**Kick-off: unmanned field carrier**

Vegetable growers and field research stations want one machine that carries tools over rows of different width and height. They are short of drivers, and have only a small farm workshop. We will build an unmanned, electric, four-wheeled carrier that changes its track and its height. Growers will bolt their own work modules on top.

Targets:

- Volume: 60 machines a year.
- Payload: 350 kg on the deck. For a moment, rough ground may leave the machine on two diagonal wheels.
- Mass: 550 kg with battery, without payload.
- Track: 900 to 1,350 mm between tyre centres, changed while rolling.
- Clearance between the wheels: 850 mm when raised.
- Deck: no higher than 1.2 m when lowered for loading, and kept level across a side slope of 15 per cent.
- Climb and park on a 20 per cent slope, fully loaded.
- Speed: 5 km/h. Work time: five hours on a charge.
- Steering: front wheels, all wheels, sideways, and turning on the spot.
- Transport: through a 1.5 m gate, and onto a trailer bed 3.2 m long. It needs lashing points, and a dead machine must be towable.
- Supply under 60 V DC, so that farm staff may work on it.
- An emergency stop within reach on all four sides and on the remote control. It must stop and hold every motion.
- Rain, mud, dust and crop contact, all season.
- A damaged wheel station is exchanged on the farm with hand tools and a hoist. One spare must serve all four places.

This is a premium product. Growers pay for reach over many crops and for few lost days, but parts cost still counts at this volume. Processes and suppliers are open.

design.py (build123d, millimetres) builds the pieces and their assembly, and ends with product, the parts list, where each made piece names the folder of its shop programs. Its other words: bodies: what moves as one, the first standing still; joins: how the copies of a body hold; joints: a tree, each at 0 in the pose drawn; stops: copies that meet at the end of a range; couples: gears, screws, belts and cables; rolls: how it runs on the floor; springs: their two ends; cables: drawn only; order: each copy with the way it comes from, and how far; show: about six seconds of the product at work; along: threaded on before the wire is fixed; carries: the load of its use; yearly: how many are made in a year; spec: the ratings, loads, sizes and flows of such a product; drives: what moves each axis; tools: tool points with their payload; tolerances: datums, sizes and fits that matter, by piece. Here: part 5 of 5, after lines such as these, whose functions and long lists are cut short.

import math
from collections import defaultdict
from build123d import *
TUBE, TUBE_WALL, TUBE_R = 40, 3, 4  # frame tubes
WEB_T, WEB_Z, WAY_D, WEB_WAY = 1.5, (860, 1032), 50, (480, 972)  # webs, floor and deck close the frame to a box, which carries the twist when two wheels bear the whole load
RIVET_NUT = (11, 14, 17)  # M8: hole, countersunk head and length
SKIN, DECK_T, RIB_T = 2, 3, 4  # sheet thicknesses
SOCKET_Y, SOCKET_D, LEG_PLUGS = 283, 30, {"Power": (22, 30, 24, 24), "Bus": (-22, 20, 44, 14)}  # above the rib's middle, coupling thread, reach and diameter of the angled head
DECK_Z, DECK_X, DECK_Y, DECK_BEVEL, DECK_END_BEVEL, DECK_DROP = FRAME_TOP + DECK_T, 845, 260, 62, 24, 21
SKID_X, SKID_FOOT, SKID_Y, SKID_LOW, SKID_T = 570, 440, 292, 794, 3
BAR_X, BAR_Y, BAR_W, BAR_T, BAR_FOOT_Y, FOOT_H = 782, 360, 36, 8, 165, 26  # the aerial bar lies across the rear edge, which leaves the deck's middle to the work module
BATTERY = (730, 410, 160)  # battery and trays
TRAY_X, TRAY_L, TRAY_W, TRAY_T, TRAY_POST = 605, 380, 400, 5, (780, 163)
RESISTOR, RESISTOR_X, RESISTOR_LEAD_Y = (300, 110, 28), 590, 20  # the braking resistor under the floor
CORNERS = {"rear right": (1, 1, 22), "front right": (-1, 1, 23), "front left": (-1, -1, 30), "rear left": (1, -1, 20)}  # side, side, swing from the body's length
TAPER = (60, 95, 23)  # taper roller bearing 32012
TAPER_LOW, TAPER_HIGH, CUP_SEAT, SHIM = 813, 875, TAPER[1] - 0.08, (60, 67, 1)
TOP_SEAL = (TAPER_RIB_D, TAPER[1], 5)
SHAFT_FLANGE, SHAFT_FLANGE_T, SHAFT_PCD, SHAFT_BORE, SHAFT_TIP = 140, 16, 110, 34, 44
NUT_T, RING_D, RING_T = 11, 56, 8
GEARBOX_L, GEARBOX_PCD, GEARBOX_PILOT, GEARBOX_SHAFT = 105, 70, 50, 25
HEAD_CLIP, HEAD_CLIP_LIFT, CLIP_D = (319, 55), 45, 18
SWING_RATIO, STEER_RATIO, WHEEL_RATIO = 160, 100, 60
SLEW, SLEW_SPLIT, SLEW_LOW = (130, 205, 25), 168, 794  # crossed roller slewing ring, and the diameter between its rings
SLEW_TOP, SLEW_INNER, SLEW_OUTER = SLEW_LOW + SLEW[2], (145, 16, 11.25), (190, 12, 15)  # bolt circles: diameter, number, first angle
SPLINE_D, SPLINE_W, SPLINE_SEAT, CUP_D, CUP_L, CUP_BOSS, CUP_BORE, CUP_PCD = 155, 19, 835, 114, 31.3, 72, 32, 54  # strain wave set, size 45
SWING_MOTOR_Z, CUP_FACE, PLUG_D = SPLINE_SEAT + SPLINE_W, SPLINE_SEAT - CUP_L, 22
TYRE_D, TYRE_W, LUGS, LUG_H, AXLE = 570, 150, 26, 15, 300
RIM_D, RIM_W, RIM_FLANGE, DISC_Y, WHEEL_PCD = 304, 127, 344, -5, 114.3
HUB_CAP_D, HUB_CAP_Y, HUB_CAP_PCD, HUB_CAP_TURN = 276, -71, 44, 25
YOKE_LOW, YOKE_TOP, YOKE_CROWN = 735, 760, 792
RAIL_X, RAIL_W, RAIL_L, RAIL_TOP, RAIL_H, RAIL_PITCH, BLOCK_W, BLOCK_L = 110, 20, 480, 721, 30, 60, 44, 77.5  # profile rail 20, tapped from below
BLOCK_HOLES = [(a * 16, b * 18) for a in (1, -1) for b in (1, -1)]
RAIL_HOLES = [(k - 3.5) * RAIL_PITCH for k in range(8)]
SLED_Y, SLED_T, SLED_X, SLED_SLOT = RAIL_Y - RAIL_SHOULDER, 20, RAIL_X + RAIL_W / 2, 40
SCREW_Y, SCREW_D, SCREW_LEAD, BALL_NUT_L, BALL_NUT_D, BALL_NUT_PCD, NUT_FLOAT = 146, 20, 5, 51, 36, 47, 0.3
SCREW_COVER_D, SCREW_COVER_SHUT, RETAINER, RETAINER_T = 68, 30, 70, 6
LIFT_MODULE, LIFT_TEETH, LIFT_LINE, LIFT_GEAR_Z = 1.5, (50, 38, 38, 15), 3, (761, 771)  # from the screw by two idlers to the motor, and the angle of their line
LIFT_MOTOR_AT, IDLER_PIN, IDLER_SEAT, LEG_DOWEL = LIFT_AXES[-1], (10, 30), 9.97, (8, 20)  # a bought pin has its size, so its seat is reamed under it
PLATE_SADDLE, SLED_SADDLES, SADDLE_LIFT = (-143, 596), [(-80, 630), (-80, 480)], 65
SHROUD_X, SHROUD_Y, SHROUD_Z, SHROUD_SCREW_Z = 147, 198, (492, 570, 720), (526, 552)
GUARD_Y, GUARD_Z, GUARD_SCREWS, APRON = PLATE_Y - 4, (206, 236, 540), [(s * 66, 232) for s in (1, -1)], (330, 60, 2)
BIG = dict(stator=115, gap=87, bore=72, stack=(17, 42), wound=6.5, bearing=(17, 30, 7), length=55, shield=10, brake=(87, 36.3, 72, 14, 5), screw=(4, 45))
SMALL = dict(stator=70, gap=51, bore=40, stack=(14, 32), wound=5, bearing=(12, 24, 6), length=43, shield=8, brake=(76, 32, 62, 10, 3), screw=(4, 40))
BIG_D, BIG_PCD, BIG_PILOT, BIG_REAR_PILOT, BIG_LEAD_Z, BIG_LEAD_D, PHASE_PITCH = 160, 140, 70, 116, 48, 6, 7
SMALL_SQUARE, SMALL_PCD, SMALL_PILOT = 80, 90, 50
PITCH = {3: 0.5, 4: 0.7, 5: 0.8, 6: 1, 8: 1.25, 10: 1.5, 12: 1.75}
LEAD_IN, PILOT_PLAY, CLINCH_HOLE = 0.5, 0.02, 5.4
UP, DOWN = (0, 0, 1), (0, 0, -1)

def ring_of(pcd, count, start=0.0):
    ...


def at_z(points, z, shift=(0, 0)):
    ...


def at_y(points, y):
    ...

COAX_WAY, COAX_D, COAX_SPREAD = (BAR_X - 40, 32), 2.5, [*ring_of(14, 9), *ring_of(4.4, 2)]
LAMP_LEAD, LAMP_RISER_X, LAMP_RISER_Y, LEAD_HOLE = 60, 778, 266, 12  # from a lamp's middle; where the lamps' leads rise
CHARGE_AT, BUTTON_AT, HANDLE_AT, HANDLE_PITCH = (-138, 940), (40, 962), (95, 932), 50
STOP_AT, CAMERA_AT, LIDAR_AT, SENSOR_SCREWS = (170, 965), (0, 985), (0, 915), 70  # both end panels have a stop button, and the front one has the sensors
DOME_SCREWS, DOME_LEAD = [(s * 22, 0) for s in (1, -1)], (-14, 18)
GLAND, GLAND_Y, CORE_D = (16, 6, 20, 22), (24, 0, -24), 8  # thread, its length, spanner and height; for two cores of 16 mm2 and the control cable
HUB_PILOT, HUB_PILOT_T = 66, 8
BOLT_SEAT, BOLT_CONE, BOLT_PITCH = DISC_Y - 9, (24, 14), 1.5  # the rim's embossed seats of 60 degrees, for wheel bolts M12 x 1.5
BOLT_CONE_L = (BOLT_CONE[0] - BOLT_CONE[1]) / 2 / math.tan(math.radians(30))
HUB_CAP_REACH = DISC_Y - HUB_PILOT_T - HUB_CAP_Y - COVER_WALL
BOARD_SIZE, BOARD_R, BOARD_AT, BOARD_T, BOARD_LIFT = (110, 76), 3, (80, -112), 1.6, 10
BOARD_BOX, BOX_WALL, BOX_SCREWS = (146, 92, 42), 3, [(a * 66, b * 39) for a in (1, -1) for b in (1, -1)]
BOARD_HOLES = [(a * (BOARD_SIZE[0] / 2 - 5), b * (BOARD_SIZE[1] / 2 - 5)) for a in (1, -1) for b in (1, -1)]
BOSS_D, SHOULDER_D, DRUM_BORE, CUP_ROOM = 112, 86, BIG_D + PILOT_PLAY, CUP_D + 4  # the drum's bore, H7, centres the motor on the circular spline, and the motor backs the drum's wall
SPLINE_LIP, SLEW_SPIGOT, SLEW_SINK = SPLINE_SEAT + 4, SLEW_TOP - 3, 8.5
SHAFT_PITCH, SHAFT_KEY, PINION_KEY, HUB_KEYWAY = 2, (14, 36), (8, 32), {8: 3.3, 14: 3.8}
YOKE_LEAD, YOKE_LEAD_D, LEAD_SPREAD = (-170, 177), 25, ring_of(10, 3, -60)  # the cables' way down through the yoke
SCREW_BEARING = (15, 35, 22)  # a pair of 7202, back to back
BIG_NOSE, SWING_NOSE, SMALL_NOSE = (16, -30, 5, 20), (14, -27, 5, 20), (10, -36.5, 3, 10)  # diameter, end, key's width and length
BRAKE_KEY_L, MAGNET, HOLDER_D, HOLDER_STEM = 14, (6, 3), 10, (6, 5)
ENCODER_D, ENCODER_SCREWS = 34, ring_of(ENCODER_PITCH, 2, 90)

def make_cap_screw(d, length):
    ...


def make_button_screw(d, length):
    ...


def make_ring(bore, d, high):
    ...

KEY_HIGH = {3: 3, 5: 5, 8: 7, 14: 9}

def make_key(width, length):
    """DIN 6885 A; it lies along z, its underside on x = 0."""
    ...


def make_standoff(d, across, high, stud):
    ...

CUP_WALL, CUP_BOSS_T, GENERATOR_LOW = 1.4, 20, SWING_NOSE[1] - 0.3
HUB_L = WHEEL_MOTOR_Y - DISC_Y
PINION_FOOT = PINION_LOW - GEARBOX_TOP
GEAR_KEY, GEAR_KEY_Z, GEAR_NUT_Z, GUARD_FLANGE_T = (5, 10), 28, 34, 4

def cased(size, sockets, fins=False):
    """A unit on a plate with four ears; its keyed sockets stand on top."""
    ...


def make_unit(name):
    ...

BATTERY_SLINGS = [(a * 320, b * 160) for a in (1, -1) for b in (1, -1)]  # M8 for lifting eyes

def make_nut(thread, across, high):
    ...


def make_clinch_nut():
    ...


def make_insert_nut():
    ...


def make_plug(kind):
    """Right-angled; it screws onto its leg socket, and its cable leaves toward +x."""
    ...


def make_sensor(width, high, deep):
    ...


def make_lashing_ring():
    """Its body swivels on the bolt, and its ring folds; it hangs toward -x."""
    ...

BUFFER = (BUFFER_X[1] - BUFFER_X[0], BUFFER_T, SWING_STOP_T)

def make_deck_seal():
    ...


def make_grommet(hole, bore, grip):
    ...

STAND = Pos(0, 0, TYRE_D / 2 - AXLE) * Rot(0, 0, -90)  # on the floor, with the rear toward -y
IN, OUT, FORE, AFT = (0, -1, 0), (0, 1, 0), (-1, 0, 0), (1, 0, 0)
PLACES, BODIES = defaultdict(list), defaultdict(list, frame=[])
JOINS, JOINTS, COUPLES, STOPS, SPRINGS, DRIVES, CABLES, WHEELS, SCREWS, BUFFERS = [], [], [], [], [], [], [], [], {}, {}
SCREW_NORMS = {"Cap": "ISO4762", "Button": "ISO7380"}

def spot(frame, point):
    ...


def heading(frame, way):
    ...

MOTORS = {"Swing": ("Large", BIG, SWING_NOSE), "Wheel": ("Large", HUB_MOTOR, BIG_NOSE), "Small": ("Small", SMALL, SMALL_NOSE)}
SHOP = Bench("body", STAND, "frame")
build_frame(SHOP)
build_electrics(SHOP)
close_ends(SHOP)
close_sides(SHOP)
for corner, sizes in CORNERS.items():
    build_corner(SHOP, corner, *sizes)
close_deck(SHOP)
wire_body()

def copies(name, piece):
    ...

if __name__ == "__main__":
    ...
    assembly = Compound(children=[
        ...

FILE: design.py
        *copies("Long standoff", make_standoff(5, 8, HUB_CAP_REACH, 8)),  # Long standoff
        *copies("Saddle standoff", make_standoff(5, 8, SADDLE_LIFT, 8)),  # Saddle standoff
        *copies("Shroud standoff", make_standoff(5, 8, SHROUD_X - SKIN - SLED_X, 8)),  # Shroud standoff
        *copies("Tray standoff", make_standoff(6, 10, TUBE, 10)),  # Tray standoff
        *copies("Bar spacer", make_ring(6.4, 24, FOOT_H)),  # Bar spacer
        *copies("Lock nut M6", make_insert_nut()),  # Lock nut M6
        *copies("Socket nut", make_nut(SOCKET_D, 36, 4)),  # Socket nut
        *copies("Stop button nut", make_nut(22, 27, 4)),  # Stop button nut
        *copies("Power button nut", make_nut(19, 24, 4)),  # Power button nut
        *copies("Charge socket nut", make_nut(36, 41, 4)),  # Charge socket nut
        *copies("Power plug", make_plug("Power")),  # Power plug
        *copies("Bus plug", make_plug("Bus")),  # Bus plug
        *copies("Depth camera", make_sensor(100, 30, 24)),  # Depth camera
        *copies("Lidar", make_sensor(96, 64, 40)),  # Lidar
        *copies("Tie-down eye", make_lashing_ring()),  # Tie-down eye
        *copies("Deck seal", make_deck_seal()),  # Deck seal
        *copies("Pan grommet", make_grommet(LEAD_HOLE, 6, WEB_T)),  # Pan grommet
        *copies("Skid grommet", make_grommet(LEAD_HOLE, 6, WEB_T + SKID_T)),  # Skid grommet
        *copies("Tray grommet", make_grommet(LEAD_HOLE, 6, TRAY_T)),  # Tray grommet
        *copies("Clinch nut", make_clinch_nut()),  # Clinch nut
        *copies("Key 3x10", make_key(3, 10)),  # Key 3x10
        *copies("Key 5x10", make_key(5, 10)),  # Key 5x10
        *copies("Key 3x14", make_key(3, 14)),  # Key 3x14
        *copies("Key 5x14", make_key(5, 14)),  # Key 5x14
        *copies("Key 5x20", make_key(5, 20)),  # Key 5x20
        *copies("Key 8x32", make_key(8, 32)),  # Key 8x32
        *copies("Key 14x36", make_key(14, 36)),  # Key 14x36
        *copies("Main contactor", make_unit("Main contactor")),  # Main contactor
        *copies("Fuse box", make_unit("Fuse box")),  # Fuse box
        *copies("Bus bar block", make_unit("Bus bar block")),  # Bus bar block
        *copies("Brake chopper", make_unit("Brake chopper")),  # Brake chopper
        *copies("Braking resistor", cased(RESISTOR, [], fins=True)),  # Braking resistor
        *copies("Safety relay", make_unit("Safety relay")),  # Safety relay
        *copies("Junction box", make_unit("Junction box")),  # Junction box
        *copies("Converter", make_unit("Converter")),  # Converter
        *copies("Radio", make_unit("Radio")),  # Radio
        *copies("Satellite receiver", make_unit("Satellite receiver")),  # Satellite receiver
        *copies("Lamp splitter", make_unit("Lamp splitter")),  # Lamp splitter
        *copies("Navigation computer", make_unit("Navigation computer")),  # Navigation computer
        *copies("Motion computer", make_unit("Motion computer")),  # Motion computer
        *copies("Network switch", make_unit("Network switch")),  # Network switch
        *copies("Inertial unit", make_unit("Inertial unit")),  # Inertial unit
        *copies("Button screw M4x8", make_button_screw(4, 8)),  # Button screw M4x8
        *copies("Button screw M4x10", make_button_screw(4, 10)),  # Button screw M4x10
        *copies("Button screw M4x16", make_button_screw(4, 16)),  # Button screw M4x16
        *copies("Button screw M5x10", make_button_screw(5, 10)),  # Button screw M5x10
        *copies("Button screw M6x10", make_button_screw(6, 10)),  # Button screw M6x10
        *copies("Button screw M6x12", make_button_screw(6, 12)),  # Button screw M6x12
        *copies("Button screw M8x20", make_button_screw(8, 20)),  # Button screw M8x20
        *copies("Button screw M8x25", make_button_screw(8, 25)),  # Button screw M8x25
        *copies("Cap screw M3x8", make_cap_screw(3, 8)),  # Cap screw M3x8
        *copies("Cap screw M3x10", make_cap_screw(3, 10)),  # Cap screw M3x10
        *copies("Cap screw M3x16", make_cap_screw(3, 16)),  # Cap screw M3x16
        *copies("Cap screw M4x8", make_cap_screw(4, 8)),  # Cap screw M4x8
        *copies("Cap screw M4x12", make_cap_screw(4, 12)),  # Cap screw M4x12
        *copies("Cap screw M4x25", make_cap_screw(4, 25)),  # Cap screw M4x25
        *copies("Cap screw M4x40", make_cap_screw(4, 40)),  # Cap screw M4x40
        *copies("Cap screw M4x45", make_cap_screw(4, 45)),  # Cap screw M4x45
        *copies("Cap screw M5x12", make_cap_screw(5, 12)),  # Cap screw M5x12
        *copies("Cap screw M5x16", make_cap_screw(5, 16)),  # Cap screw M5x16
        *copies("Cap screw M5x20", make_cap_screw(5, 20)),  # Cap screw M5x20
        *copies("Cap screw M5x50", make_cap_screw(5, 50)),  # Cap screw M5x50
        *copies("Cap screw M5x60", make_cap_screw(5, 60)),  # Cap screw M5x60
        *copies("Cap screw M6x12", make_cap_screw(6, 12)),  # Cap screw M6x12
        *copies("Cap screw M6x16", make_cap_screw(6, 16)),  # Cap screw M6x16
        *copies("Cap screw M6x20", make_cap_screw(6, 20)),  # Cap screw M6x20
        *copies("Cap screw M6x25", make_cap_screw(6, 25)),  # Cap screw M6x25
        *copies("Cap screw M6x45", make_cap_screw(6, 45)),  # Cap screw M6x45
        *copies("Cap screw M8x25", make_cap_screw(8, 25)),  # Cap screw M8x25
        *copies("Cap screw M8x30", make_cap_screw(8, 30)),  # Cap screw M8x30
        *copies("Cap screw M8x90", make_cap_screw(8, 90)),  # Cap screw M8x90
        *copies("Cap screw M10x20", make_cap_screw(10, 20)),  # Cap screw M10x20
        *copies("Cap screw M10x30", make_cap_screw(10, 30)),  # Cap screw M10x30
        *copies("Cap screw M10x35", make_cap_screw(10, 35)),  # Cap screw M10x35
        *copies("Cap screw M10x40", make_cap_screw(10, 40)),  # Cap screw M10x40
        *copies("Cap screw M12x30", make_cap_screw(12, 30)),  # Cap screw M12x30
    ])

ALU, SHEET, ASA, S235, S355, C45, CRMO = "aluminium 6061-T6", "aluminium 5052-H32", "ASA", "mild steel S235", "structural steel S355", "steel C45", "alloy steel 42CrMo4"
GREY, DARK, DECK, FRAME, MOULDED = "#49505f paint", "#212329 paint", "#43474f paint", "#1a1b1f paint", "#25272d plastic"
BLACK, BARE, STEEL = "#1c1d21 anodised aluminium", "aluminium", "blackened steel"
MADE = {
    "Long tube": (S355, FRAME),
    "Top tube": (S355, FRAME),
    "End tube": (S355, FRAME),
    "Cross tube": (S355, FRAME),
    "Side web": (S235, FRAME),
    "Bulkhead": (S235, FRAME),
    "Swing stop": (S355, FRAME),
    "Post": (S355, FRAME),
    "Rib": (S235, FRAME),
    "Corner pad": (S355, FRAME),
    "Deck": (SHEET, DECK),
    "Deck bearer": ("aluminium 6063-T6", DECK),
    "Side panel": (SHEET, DARK),
    "Stop panel": (SHEET, DARK),
    "Rear panel": (SHEET, DARK),
    "Front panel": (SHEET, DARK),
    "Belly pan": (S235, FRAME),
    "Skid": (S235, FRAME),
    "Aerial bar": (ALU, BLACK),
    "Power tray": (SHEET, BARE),
    "Computer tray": (SHEET, BARE),
    "Safety board": ("FR4", "green"),
    "Root bracket": ("aluminium 7075-T6", BLACK),
    "Arm": ("aluminium 7075-T6", BLACK),
    "Gear lid": (ALU, BARE),
    "Steering shaft": (CRMO, "nickel"),
    "Steering gear": (CRMO, STEEL),
    "Steering pinion": (CRMO, STEEL),
    "Drum cover": (ASA, MOULDED),
    "Head cover": (SHEET, GREY),
    "Motor cap": (ASA, MOULDED),
    "Yoke": (ALU, BLACK),
    "Knee": (ALU, BLACK),
    "Leg plate": (ALU, GREY),
    "Sled": (ALU, BLACK),
    "Nut bridge": (ALU, BARE),
    "Bearing retainer": (S235, "zinc steel"),
    "Gear case": (ALU, BLACK),
    "Yoke hood": (SHEET, DARK),
    "Gear hood": (SHEET, DARK),
    "Leg shield": (SHEET, GREY),
    "Leg skirt": (SHEET, GREY),
    "Shroud": (SHEET, DARK),
    "Splash guard": (SHEET, GREY),
    "Drive pod": (ASA, MOULDED),
    "Hub cap": (ASA, MOULDED),
    "Large motor housing": (ALU, BLACK),
    "Swing motor shield": (C45, "zinc steel"),
    "Swing motor shaft": (C45, STEEL),
    "Wheel motor shield": (C45, "zinc steel"),
    "Wheel motor shaft": (C45, STEEL),
    "Small motor housing": (ALU, BLACK),
    "Small motor shield": (C45, "zinc steel"),
    "Small motor shaft": (C45, STEEL),
    "Magnet holder": (ALU, BARE),
    "Encoder spacer": (ALU, BARE),
}


def bought(what, material, finish, grams=None, *threads):
    return {"bought": what, "material": material, "finish": finish, **({"grams": grams} if grams else {}), **({"threads": sum(threads, [])} if threads else {})}


def thread(mouths, way, d, depth, pitch=None, male=False):
    return [{"male": male, "d": d, "pitch": pitch or PITCH[d], "from": list(m), "to": [p + w * depth for p, w in zip(m, way)]} for m in mouths]


def axial(z, depth, d, pitch=None, male=False):
    return thread([(0, 0, z)], UP, d, depth, pitch, male)


def standoff(d, high, stud):
    return bought(f"hexagon standoff M{d} x {high}, male-female", "stainless steel 303", "stainless steel", None, axial(0, -stud, d, male=True), axial(high, -min(2.5 * d, high - 2), d))


def aerial_unit(what, grams, finish="black plastic"):
    return bought(what, "glass fibre and brass", finish, grams, axial(0, -BAR_T - 2, 8, male=True))


def motor_kit(size, m, kit, grams, bearing):
    return {f"{size} stator": bought(kit, "laminated silicon steel and copper", "copper", grams[0]), f"{size} rotor": bought(kit, "steel ring with neodymium magnets", "nickel", grams[1]),
            f"{size} wave washer": {**bought(f"bearing preload wave washer for a bore of {m['bearing'][1]}, 0.25 thick, free height 2", "spring steel", "grey steel"), "flexible": True},
            f"{size} motor bearing outer ring": {"bought": bearing}, f"{size} motor bearing inner ring": {"bought": bearing}}


def brake_unit(kind, torque, watts, grams):
    d, high, _, bore, _ = MOTORS[kind][1]["brake"]
    what = f"spring-applied brake {torque} N m, 24 V {watts} W, bore {bore}, {d} x {high}" + ", with two release screws" * (kind == "Wheel")  # ordered with two tapped holes for the encoder
    return {f"{kind} brake": bought(what, S235, "zinc steel", grams[0], thread(at_z(ENCODER_SCREWS, high), DOWN, 3, 7)),
            f"{kind} brake disc": bought(what, "steel hub, aluminium disc with linings", "black linings", grams[1])}


STRAIN_WAVE = f"strain wave reducer, cup component set 45 of the high-torque series, {SWING_RATIO} to 1, 523 N m and 1147 at peak, ordered with an Oldham coupling, a keyed bore of {SWING_NOSE[0]}, eight holes and a tapped clamp ring"
SLEWING = "sealed crossed roller slewing ring 130 x 205 x 25, preloaded, both rings tapped, 8 kN m of static tilting moment"
SLIP_RING = "sealed capsule slip ring 34, two poles of 60 A and 130 A for a minute, and ten signal rings for CAN and 24 V, ordered with a torque tab and leads"

SPUR = f"stock steel spur gear, module {LIFT_MODULE}, {LIFT_GEAR_Z[1] - LIFT_GEAR_Z[0]} wide, teeth hardened"
HUB = f"planetary hub reducer 140, {WHEEL_RATIO} to 1, 320 N m, sealed, with wheel bearings"
GEARBOX = f"planetary gearbox 80, {STEER_RATIO} to 1, 120 N m and 192 at peak, output shaft {GEARBOX_SHAFT} in taper roller bearings for 5.5 kN"
GUIDE = f"profile rail 20, tapped from below, {RAIL_L} long, plated against rust, with two sealed standard carriages, 17.8 kN"
BALL_SCREW = f"ball screw and nut {SCREW_D} x {SCREW_LEAD}, ends machined to order, 15.2 kN, plated against rust, with wipers and a flanged guard tube"
WHEEL = f"wheel: tubeless lug tyre {TYRE_D} x {TYRE_W} on a steel rim 5J x 12 with cone seats, 500 kg"
PAIR, TAPER_NAME = "sealed angular contact ball bearing pair 7202, back to back, 15 x 35 x 22", "taper roller bearing 32012, 60 x 95 x 23"
BOX = "flanged box 146 x 92 x 45, IP65, with brass inserts, ordered with seven membrane cable entries in its lid"
CONNECTORS = [(kind, LEG_PLUGS[kind][1], poles, grams) for kind, poles, grams in (("Power", "two poles 150 A", 90), ("Bus", "eight poles 5 A", 50))]
RACE, CASE = ("bearing steel", "ground steel"), ("aluminium case", BLACK)
BOUGHT = {
    **motor_kit("Large", BIG, "frameless torque motor 115 x 25, bore 72, 4.3 N m, 48 V, wound to order for 3400 rpm and 40 A, Hall sensors", (924, 367), "BEARING 6903"),
    **motor_kit("Small", SMALL, "frameless torque motor 70 x 18, bore 40, 1.25 N m, 48 V, 2400 rpm, 8.2 A, Hall sensors", (273, 113), "BEARING 6901"),
    **brake_unit("Wheel", 8, 25, (1400, 120)), **brake_unit("Swing", 4, 20, (820, 80)), **brake_unit("Small", 2, 15, (560, 50)),
    **{f"{kind} brake cover ring": bought(f"cover ring for a brake of {MOTORS[kind][1]['brake'][0]}, against dust and water", "rubber NBR", "black rubber") for kind in ("Wheel", "Small")},
    "Motor encoder": bought("sealed magnetic on-axis encoder 34, multi-turn absolute, 5 V", "PBT-GF30", "black plastic", 14),
    "Encoder magnet": bought("disc magnet {} x {}, magnetised across its diameter".format(*MAGNET), "neodymium magnet", "nickel", 0.6),
    "Encoder ring": bought(f"magnetic encoder ring {RING_D}, bore {SHAFT_TIP}, absolute 18 bit", "stainless steel 430", "grey steel", 70),
    "Encoder reader": bought("magnetic encoder reader on its foot, absolute 18 bit, 5 V", *CASE, 20),
    "Slewing ring inner": bought(SLEWING, *RACE, 1450, thread(at_z(ring_of(*SLEW_INNER), SLEW[2]), DOWN, 8, 20)),
    "Slewing ring outer": bought(SLEWING, RACE[0], STEEL, 1950, thread(at_z(ring_of(*SLEW_OUTER), 0), UP, 8, 20)),
    "Circular spline": bought(STRAIN_WAVE, "cast iron", "grey steel", 1150),
    "Flexspline": bought(STRAIN_WAVE, "alloy steel", "bright steel", 700, thread(at_z(ring_of(CUP_PCD, 8, 22.5), 0), UP, 10, CUP_BOSS_T)),
    "Wave generator": bought(STRAIN_WAVE, "bearing steel", "bright steel", 690),
    "Swing buffer": bought("buffer pad {} x {} x {}, 95 Shore A".format(*BUFFER), "polyurethane rubber", "black rubber"),
    "Slip ring case": bought(SLIP_RING, *CASE, 380), "Slip ring head": bought(SLIP_RING, *CASE, 60),
    "Hub reducer case": bought(HUB, "alloy steel", STEEL, 6200, thread(at_z(ring_of(BIG_PCD, 8, 22.5), 0), DOWN, 8, 22)),
    "Hub reducer output": bought(HUB, "alloy steel", STEEL, 3600, thread(at_z(ring_of(WHEEL_PCD, 5), -HUB_L), UP, 12, 18, BOLT_PITCH), thread(at_z(ring_of(HUB_CAP_PCD, 5), -HUB_L - HUB_PILOT_T), UP, 5, 14)),
    "Hub reducer input": bought(HUB, "alloy steel", "ground steel", 130),
    "Steering gearbox case": bought(GEARBOX, "alloy steel", "grey steel", 2500, thread(at_z(ring_of(SMALL_PCD, 4, 45), 0), DOWN, 5, 14), thread(at_z(ring_of(GEARBOX_PCD, 4, 45), -GEARBOX_L), UP, 6, 14)),
    "Steering gearbox output": bought(GEARBOX, "alloy steel", "ground steel", 450, axial(PINION_FOOT, 17, 6)),
    "Steering gearbox input": bought(GEARBOX, "alloy steel", "ground steel", 110),
    "Taper cup": bought(TAPER_NAME, *RACE, 190), "Taper cone": bought(TAPER_NAME, *RACE, 400),
    "Shaft seal": bought("radial shaft seal 75 x 100 x 10", "rubber NBR", "black rubber", 45),
    "Top seal": bought("radial shaft seal {} x {} x {}, without a spring, ordered to the bearing's rib".format(*TOP_SEAL), "rubber NBR", "black rubber", 15),
    "Bearing shim": bought("ground shim ring {} x {} x {}, steel, picked in steps of 0.05".format(*SHIM), "spring steel", "bright steel"),
    "Shaft nut": bought("self-locking shaft nut M60 x 2", C45, STEEL, 170, axial(0, NUT_T, TAPER[0], SHAFT_PITCH)),
    "Rail": bought(GUIDE, *RACE, 1060, thread([(0, 0, z) for z in RAIL_HOLES], IN, 6, 10)),
    "Rail block": bought(GUIDE, *RACE, 300, thread(at_y(BLOCK_HOLES, -RAIL_H), OUT, 5, 6)),
    "Ball screw": bought(BALL_SCREW, "bearing steel", "bright steel", 820, axial(GEAR_NUT_Z, 6, SCREW_BEARING[0], 1, True)),
    "Ball nut": bought(BALL_SCREW, "bearing steel", "grey steel", 290), "Screw guard tube": bought(BALL_SCREW, ALU, BARE),
    "Screw cover": bought(f"telescoping spiral spring cover, inside 37, outside {SCREW_COVER_D}, {SCREW_COVER_SHUT} long when shut and 350 when free", "stainless spring steel", "stainless steel", 260),
    "Screw bearing outer ring": bought(PAIR, *RACE, 62), "Screw bearing inner ring": bought(PAIR, *RACE, 28),
    "Gear nut": bought("self-locking shaft nut M15 x 1", C45, STEEL, 11, axial(0, 5, SCREW_BEARING[0], 1)),
    "Screw gear": bought(f"{SPUR}, {LIFT_TEETH[0]} teeth, ordered with a keyed bore of 15 and a recess", C45, STEEL),
    "Lift idler": bought(f"{SPUR}, {LIFT_TEETH[1]} teeth, with a drawn cup needle bearing for a pin of {IDLER_PIN[0]}", C45, STEEL),
    "Lift pinion": bought(f"{SPUR}, {LIFT_TEETH[-1]} teeth, with a keyed bore of 10", C45, STEEL),
    "Idler pin": bought("hardened dowel pin ISO 8734, {} x {}".format(*IDLER_PIN), *RACE),
    "Gear washer": bought("large washer 4.3 x 16 x 1", "stainless steel 304", "stainless steel"),
    "Generator washer": bought("shaft end washer 5.3 x 20 x 2", S235, "zinc steel"),
    "Apron": bought("self-adhesive rubber strip {1} x {2}, {0} long".format(*APRON), "rubber EPDM", "black rubber"),
    "Hole plug": bought(f"push-in blanking plug for a hole of {PLUG_D}", "rubber EPDM", "black rubber"),
    "Wheel bolt": bought("wheel bolt M12 x 1.5 x 25 with a cone of 60 degrees, grade 10.9", "alloy steel", "zinc steel", None, axial(-BOLT_CONE_L, BOLT_CONE_L - 25, 12, BOLT_PITCH, True)),
    "Pinion washer": bought("shaft end washer 6.6 x 32 x 2", S235, "zinc steel"),
    **{f"Key {w}x{length}": bought(f"parallel key DIN 6885 A, {w} x {KEY_HIGH[w]} x {length}", C45, "bright steel") for w, length in ((3, 10), (3, 14), GEAR_KEY, (5, 14), (5, 20), PINION_KEY, SHAFT_KEY)},
    "Pad dowel": {"bought": "ISO2338 10x30"}, "Lid dowel": {"bought": "ISO2338 6x20"}, "Leg dowel": {"bought": "ISO2338 8x20"},
    "Tyre": bought(WHEEL, "rubber NR", "black rubber", 8200), "Rim": bought(WHEEL, S235, FRAME, 4600),
    "Servo drive": bought("sealed two-channel servo drive, 48 V, 40 A rated and 120 A peak a channel, CAN, with two torque-off inputs, a 24 V logic input, and two brake outputs fed from an input of their own", *CASE, 420),
    "Battery": bought("sealed lithium iron phosphate battery 51 V 150 Ah, 300 A and 600 A for 30 s, with protection board, thermistors, cell heater and an input that switches it off", "steel case", "grey paint", 68000,
                      thread(at_z(BATTERY_SLINGS, BATTERY[2]), DOWN, 8, 16)),
    **{name: bought(f"sealed {what}", *CASE, grams) for name, what, grams in (
        ("Main contactor", "DC contactor 500 A, 24 V coil, with a mirror contact", 520), ("Fuse box", "fuse box 80 V: main fuse 400 A, charger 50 A, converter 20 A, precharge 2 A", 420),
        ("Bus bar block", "two-pole bus bar block 600 A with a 125 A fuse for each leg and a 100 A fuse for the chopper", 950), ("Brake chopper", "braking chopper 57 V 80 A, fed by the bus", 300),
        ("Safety relay", "two-channel emergency stop relay with feedback loop, six contacts of 8 A, 24 V 3 W", 350), ("Junction box", "junction box for four eight-core control cables, with a fuse for each 24 V core", 220),
        ("Converter", "DC converter 48 V to 24 V 600 W", 1000), ("Radio", "data and remote control radio with two wireless stop contacts, 24 V 15 W", 380), ("Satellite receiver", "two-aerial RTK satellite receiver, 24 V 4 W", 300),
        ("Navigation computer", "fanless navigation computer, 24 V 60 W", 1700), ("Motion computer", "fanless motion computer with four CAN ports, 24 V 15 W", 750),
        ("Network switch", "Ethernet switch, five ports, one of them powered, 24 V 4 W", 260), ("Inertial unit", "inertial unit, 5 V 1 W", 80), ("Lamp splitter", "eight-way splitter for lamp leads, 24 V 2 A", 110))},
    "Braking resistor": bought("sealed braking resistor 0.8 ohm, 1 kW and 4 kW for 30 s, with guard and thermal switch", "aluminium case", "grey steel", 1700),
    "Board box": bought(BOX, "PC", "grey plastic", None, thread(at_z(BOX_SCREWS, BOARD_BOX[2]), DOWN, 4, 12), thread(at_z(BOARD_HOLES, BOARD_LIFT), DOWN, 3, 8)),
    "Board box lid": bought(BOX, "PC", "grey plastic"),
    "Depth camera": bought("sealed depth camera, 5 V 3 W", *CASE, 120, thread(at_z(ring_of(SENSOR_SCREWS, 2), 0), UP, 4, 10)),
    "Lidar": bought("sealed solid-state lidar, 24 V 8 W", *CASE, 380, thread(at_z(ring_of(SENSOR_SCREWS, 2), 0), UP, 4, 10)),
    "Lamp": bought("sealed LED marker lamp 24 V 1 W", "PC", "#c9ced8 plastic", 55),
    "Dome lamp": bought("sealed LED status dome 24 V 1 W", "PC", "#c9ced8 plastic", 45, thread(at_z(DOME_SCREWS, 0), UP, 4, 9)),
    "Whip aerial": aerial_unit("whip aerial, 420 long, M8 stud", 90), "Stub aerial": aerial_unit("stub aerial, 52 long, M8 stud", 20), "Mast aerial": aerial_unit("mast aerial, 306 long, M8 stud", 130),
    "Rod aerial": aerial_unit("rod aerial, 215 long, M8 stud", 30), "Satellite aerial": aerial_unit("mushroom satellite aerial on its stem, M8 stud", 150, "#d5d8de plastic"),
    "Puck aerial": bought("self-adhesive puck aerial 46", "ASA", "black plastic", 18),
    "Stop button": bought("emergency stop mushroom button 22, two contacts", "PA6", "red plastic", 70, axial(0, -14, 22, 1.5, True)),
    "Power button": bought("sealed latching push button 19", "stainless steel 304", "stainless steel", 25, axial(0, -14, 19, 1, True)),
    "Charge socket": bought("charge socket 60 V 50 A with sprung lid, M36", "PA6", "black plastic", 90, axial(0, -14, 36, 1.5, True)),
    **{f"{kind} socket": bought(f"keyed circular socket M{d}, sealed, {poles}, for a hole of {SOCKET_D}", "brass", "nickel", grams, axial(0, -14, SOCKET_D, 1, True), axial(4, 8, d, 1, True)) for kind, d, poles, grams in CONNECTORS},
    **{f"{kind} plug": bought(f"keyed circular plug M{d}, right-angled, {poles}", "brass", "nickel", grams + 25, axial(4, 8, d, 1)) for kind, d, poles, grams in CONNECTORS},
    **{name: bought(f"panel nut M{d} x {pitch}", "brass", "nickel", None, axial(0, 4, d, pitch)) for name, d, pitch in (
        ("Socket nut", SOCKET_D, 1), ("Stop button nut", 22, 1.5), ("Power button nut", 19, 1), ("Charge socket nut", 36, 1.5))},
    "Grab handle": bought("bow handle, holes 50", ALU, BARE, None, thread(at_z(ring_of(HANDLE_PITCH, 2, 90), 0), UP, 4, 10)),
    "Tie-down eye": bought("swivel lashing ring M12, 10 kN in all directions", "forged alloy steel", STEEL, 260, axial(0, -18, 12, male=True)),
    "Rivet nut": bought("blind rivet nut M8, countersunk head, sheet 1.5-4", "zinc steel", "zinc steel", 6, axial(-8, 8 - RIVET_NUT[2], 8)),
    "Cable clip": bought(f"lined steel loop clip for a cable bundle of {CLIP_D}, with a hole for M5", "zinc steel", "zinc steel", 10),
    "Cable saddle": bought("lined flat cable clip 27 x 6, with a hole for M5", "zinc steel", "zinc steel", 10),
    "Cable gland": bought(f"brass cable gland M{GLAND[0]} x 1.5, IP68", "brass", "nickel", None, axial(0, -GLAND[1], GLAND[0], 1.5, True)),
    "Gland nut": bought(f"locknut M{GLAND[0]} x 1.5 for a cable gland", "brass", "nickel", None, axial(0, 3, GLAND[0], 1.5)),
    "Rib grommet": bought(f"rubber grommet for a hole of {SOCKET_D} in {RIB_T} mm, bore {SOCKET_D - 4}", "rubber EPDM", "black rubber"),
    "Web grommet": bought(f"rubber grommet for a hole of {WAY_D} in {WEB_T} mm, bore {WAY_D - 6}", "rubber EPDM", "black rubber"),
    "Yoke grommet": bought(f"slit push-in grommet for a hole of {YOKE_LEAD_D}, for three cables of {CORE_D}", "rubber EPDM", "black rubber"),
    "Deck seal": bought(f"slit sealing grommet for a hole of 25, for eleven leads of {COAX_D}", "rubber EPDM", "black rubber"),
    **{f"{name} grommet": bought(f"rubber grommet for a hole of {LEAD_HOLE} in {grip} mm, bore 6", "rubber EPDM", "black rubber") for name, grip in (("Pan", WEB_T), ("Tray", TRAY_T), ("Skid", WEB_T + SKID_T))},
    "Bar spacer": bought(f"aluminium spacer 6.4 x 24 x {FOOT_H}", ALU, BLACK),
    "Hood standoff": standoff(4, YOKE_CROWN - SKIN - YOKE_TOP, 8), "Long standoff": standoff(5, HUB_CAP_REACH, 8), "Tray standoff": standoff(6, TUBE, 10),
    "Clip standoff": standoff(5, HEAD_CLIP_LIFT, 8), "Saddle standoff": standoff(5, SADDLE_LIFT, 8), "Shroud standoff": standoff(5, round(SHROUD_X - SKIN - SLED_X), 8),
    "Lock nut M6": {"bought": "ISO7040 M6"}, "Clinch nut": {"bought": "CLINCH M4"},
    # All screws are ordered with a locking patch, and the cap screws in grade 10.9; they are listed by their plain norm
    **{name: {"bought": f"{SCREW_NORMS[kind]} M{d}x{length}", "finish": "black zinc steel" if kind == "Button" else "zinc steel"} for name, (kind, d, length) in SCREWS.items()},
}
PAYLOAD = 350


def pose(swing, lift, steer):
    """All arms at the angle swing from the body's length, and all wheels toed by the angle steer."""
    return {f"{tag} {joint}": value for tag, (a, b, drawn) in CORNERS.items() for turned in [(swing or drawn) - drawn]
            for joint, value in (("swing", turned), ("lift", lift), ("steer", a * b * (steer - turned)))}


def close_fit(d, z, size, **more):
    """A round face about z, named by a point on its skin."""
    return {"at": [d / 2, 0, z], "size": size, **more}


IN_LINE = 0.025  # the drum's bore and the spline's seat, cut in one set-up
TOLERANCES = {  # the seats that centre the strain wave set's three parts on each other
    "Arm": {"features": [close_fit(DRUM_BORE, SWING_MOTOR_Z, "JS7", position=IN_LINE), close_fit(SPLINE_D + PILOT_PLAY, SPLINE_SEAT + 1, "JS7", position=IN_LINE),
                         close_fit(SLEW[0] - 2 * PILOT_PLAY, SLEW_SPIGOT + 1, "js7")]},
    "Root bracket": {"features": [close_fit(SLEW[1] + 2 * PILOT_PLAY, SLEW_LOW + 1, "JS7"), close_fit(CUP_BORE - 2 * PILOT_PLAY, CUP_FACE + 1, "js7")]},
    "Large motor housing": {"features": [close_fit(BIG_D - 2 * PILOT_PLAY, BIG["length"] / 2, "js6")]},
}

product = {
    "name": "Modular wheel-legged field carrier",
    "yearly": 60,
    "pieces": {**{name: {"folder": name.lower().replace(" ", "_"), "material": material, "finish": finish} for name, (material, finish) in MADE.items()}, **BOUGHT},
    "bodies": dict(BODIES), "joins": JOINS, "joints": JOINTS, "couples": COUPLES, "stops": STOPS, "springs": SPRINGS, "drives": DRIVES,
    "tolerances": TOLERANCES,
    "rolls": {"along": heading(STAND, AFT), "wheels": WHEELS},
    "tools": [{"on": "Deck-1", "at": spot(STAND, (0, 0, DECK_Z)), "payload_kg": PAYLOAD}],
    "carries": [{"on": ["Deck-1"], "newtons": round(9.81 * PAYLOAD)}],
    # Rail 51 V, 300 A and 600 A at peak, in 50 mm2: battery (the power button switches it), 400 A fuse, two contactors in series, bus bar block. No rail is over 60 V, and none is joined to the frame.
    # A corner draws 51 A with all four drives at their rated load, and 128 A at peak: a 125 A fuse, a 150 A plug and two cores of 16 mm2 to its head drive, and on by the slip ring to its leg drive.
    # The chopper, on the drives' side of the contactors, holds the bus under 57 V with up to 4 kW into the resistor: when the pack is full, still cold, or cut off. The pack heats its cells before it takes charge.
    # Rail 24 V, 25 A: the converter, fed ahead of the contactors; brakes (300 W), the drives' logic, safety relay and board, computers, switch, radio, receiver and, by way of the board and a splitter, the lamps.
    # Head drive: channel 1 swing motor (37 A, peak 90 A, three cores of 6 mm2), channel 2 steering motor (8.2 A, peak 14 A); their brakes and encoders, the ring encoder and the dome lamp.
    # Leg drive: channel 1 wheel motor (40 A, peak 99 A, three cores of 6 mm2), channel 2 lift motor (8.2 A, peak 23 A); their brakes and encoders. Each motor also has a brake and encoder cable.
    # Control: from the junction box an eight-core cable to each leg: CAN from the motion computer, torque-off 1 and 2, 24 V for the logic, and the brakes' own 24 V. One CAN cable goes by the board to the battery.
    # Stop: both contacts of all four buttons and of the radio lie in series in the safety relay's two channels; the end buttons share one plug on it, and the side buttons another. Its contacts cut torque-off 1 and 2, the brakes' 24 V, and each contactor's coil by way of the board.
    # So all sixteen brakes close whatever the wheels feed back. The relay resets only when both mirror contacts are shut, and the board closes the contactors only when it reads a precharged bus.
    # Sensors: camera, inertial unit and satellite receiver on the navigation computer, radio on the motion computer, lidar on the switch.
    "cables": CABLES,
    "order": SHOP.steps,
    "show": [
        {"move": {"roll": -800, **pose(80, 0, 0)}, "seconds": 1.6},
        {"move": {"roll": -1000, **pose(80, 160, 0)}, "seconds": 0.8},
        {"move": {"roll": -1200, **pose(80, 0, 0)}, "seconds": 0.8},
        {"move": pose(80, 0, -45), "seconds": 0.9},
        {"move": pose(80, 0, 0), "seconds": 0.7},
        {"move": {"roll": 0, **pose(None, 0, 0)}, "seconds": 1.8},
    ],
    "spec": {"grams": 550000, "volts": 51, "run_hours": 5},
}
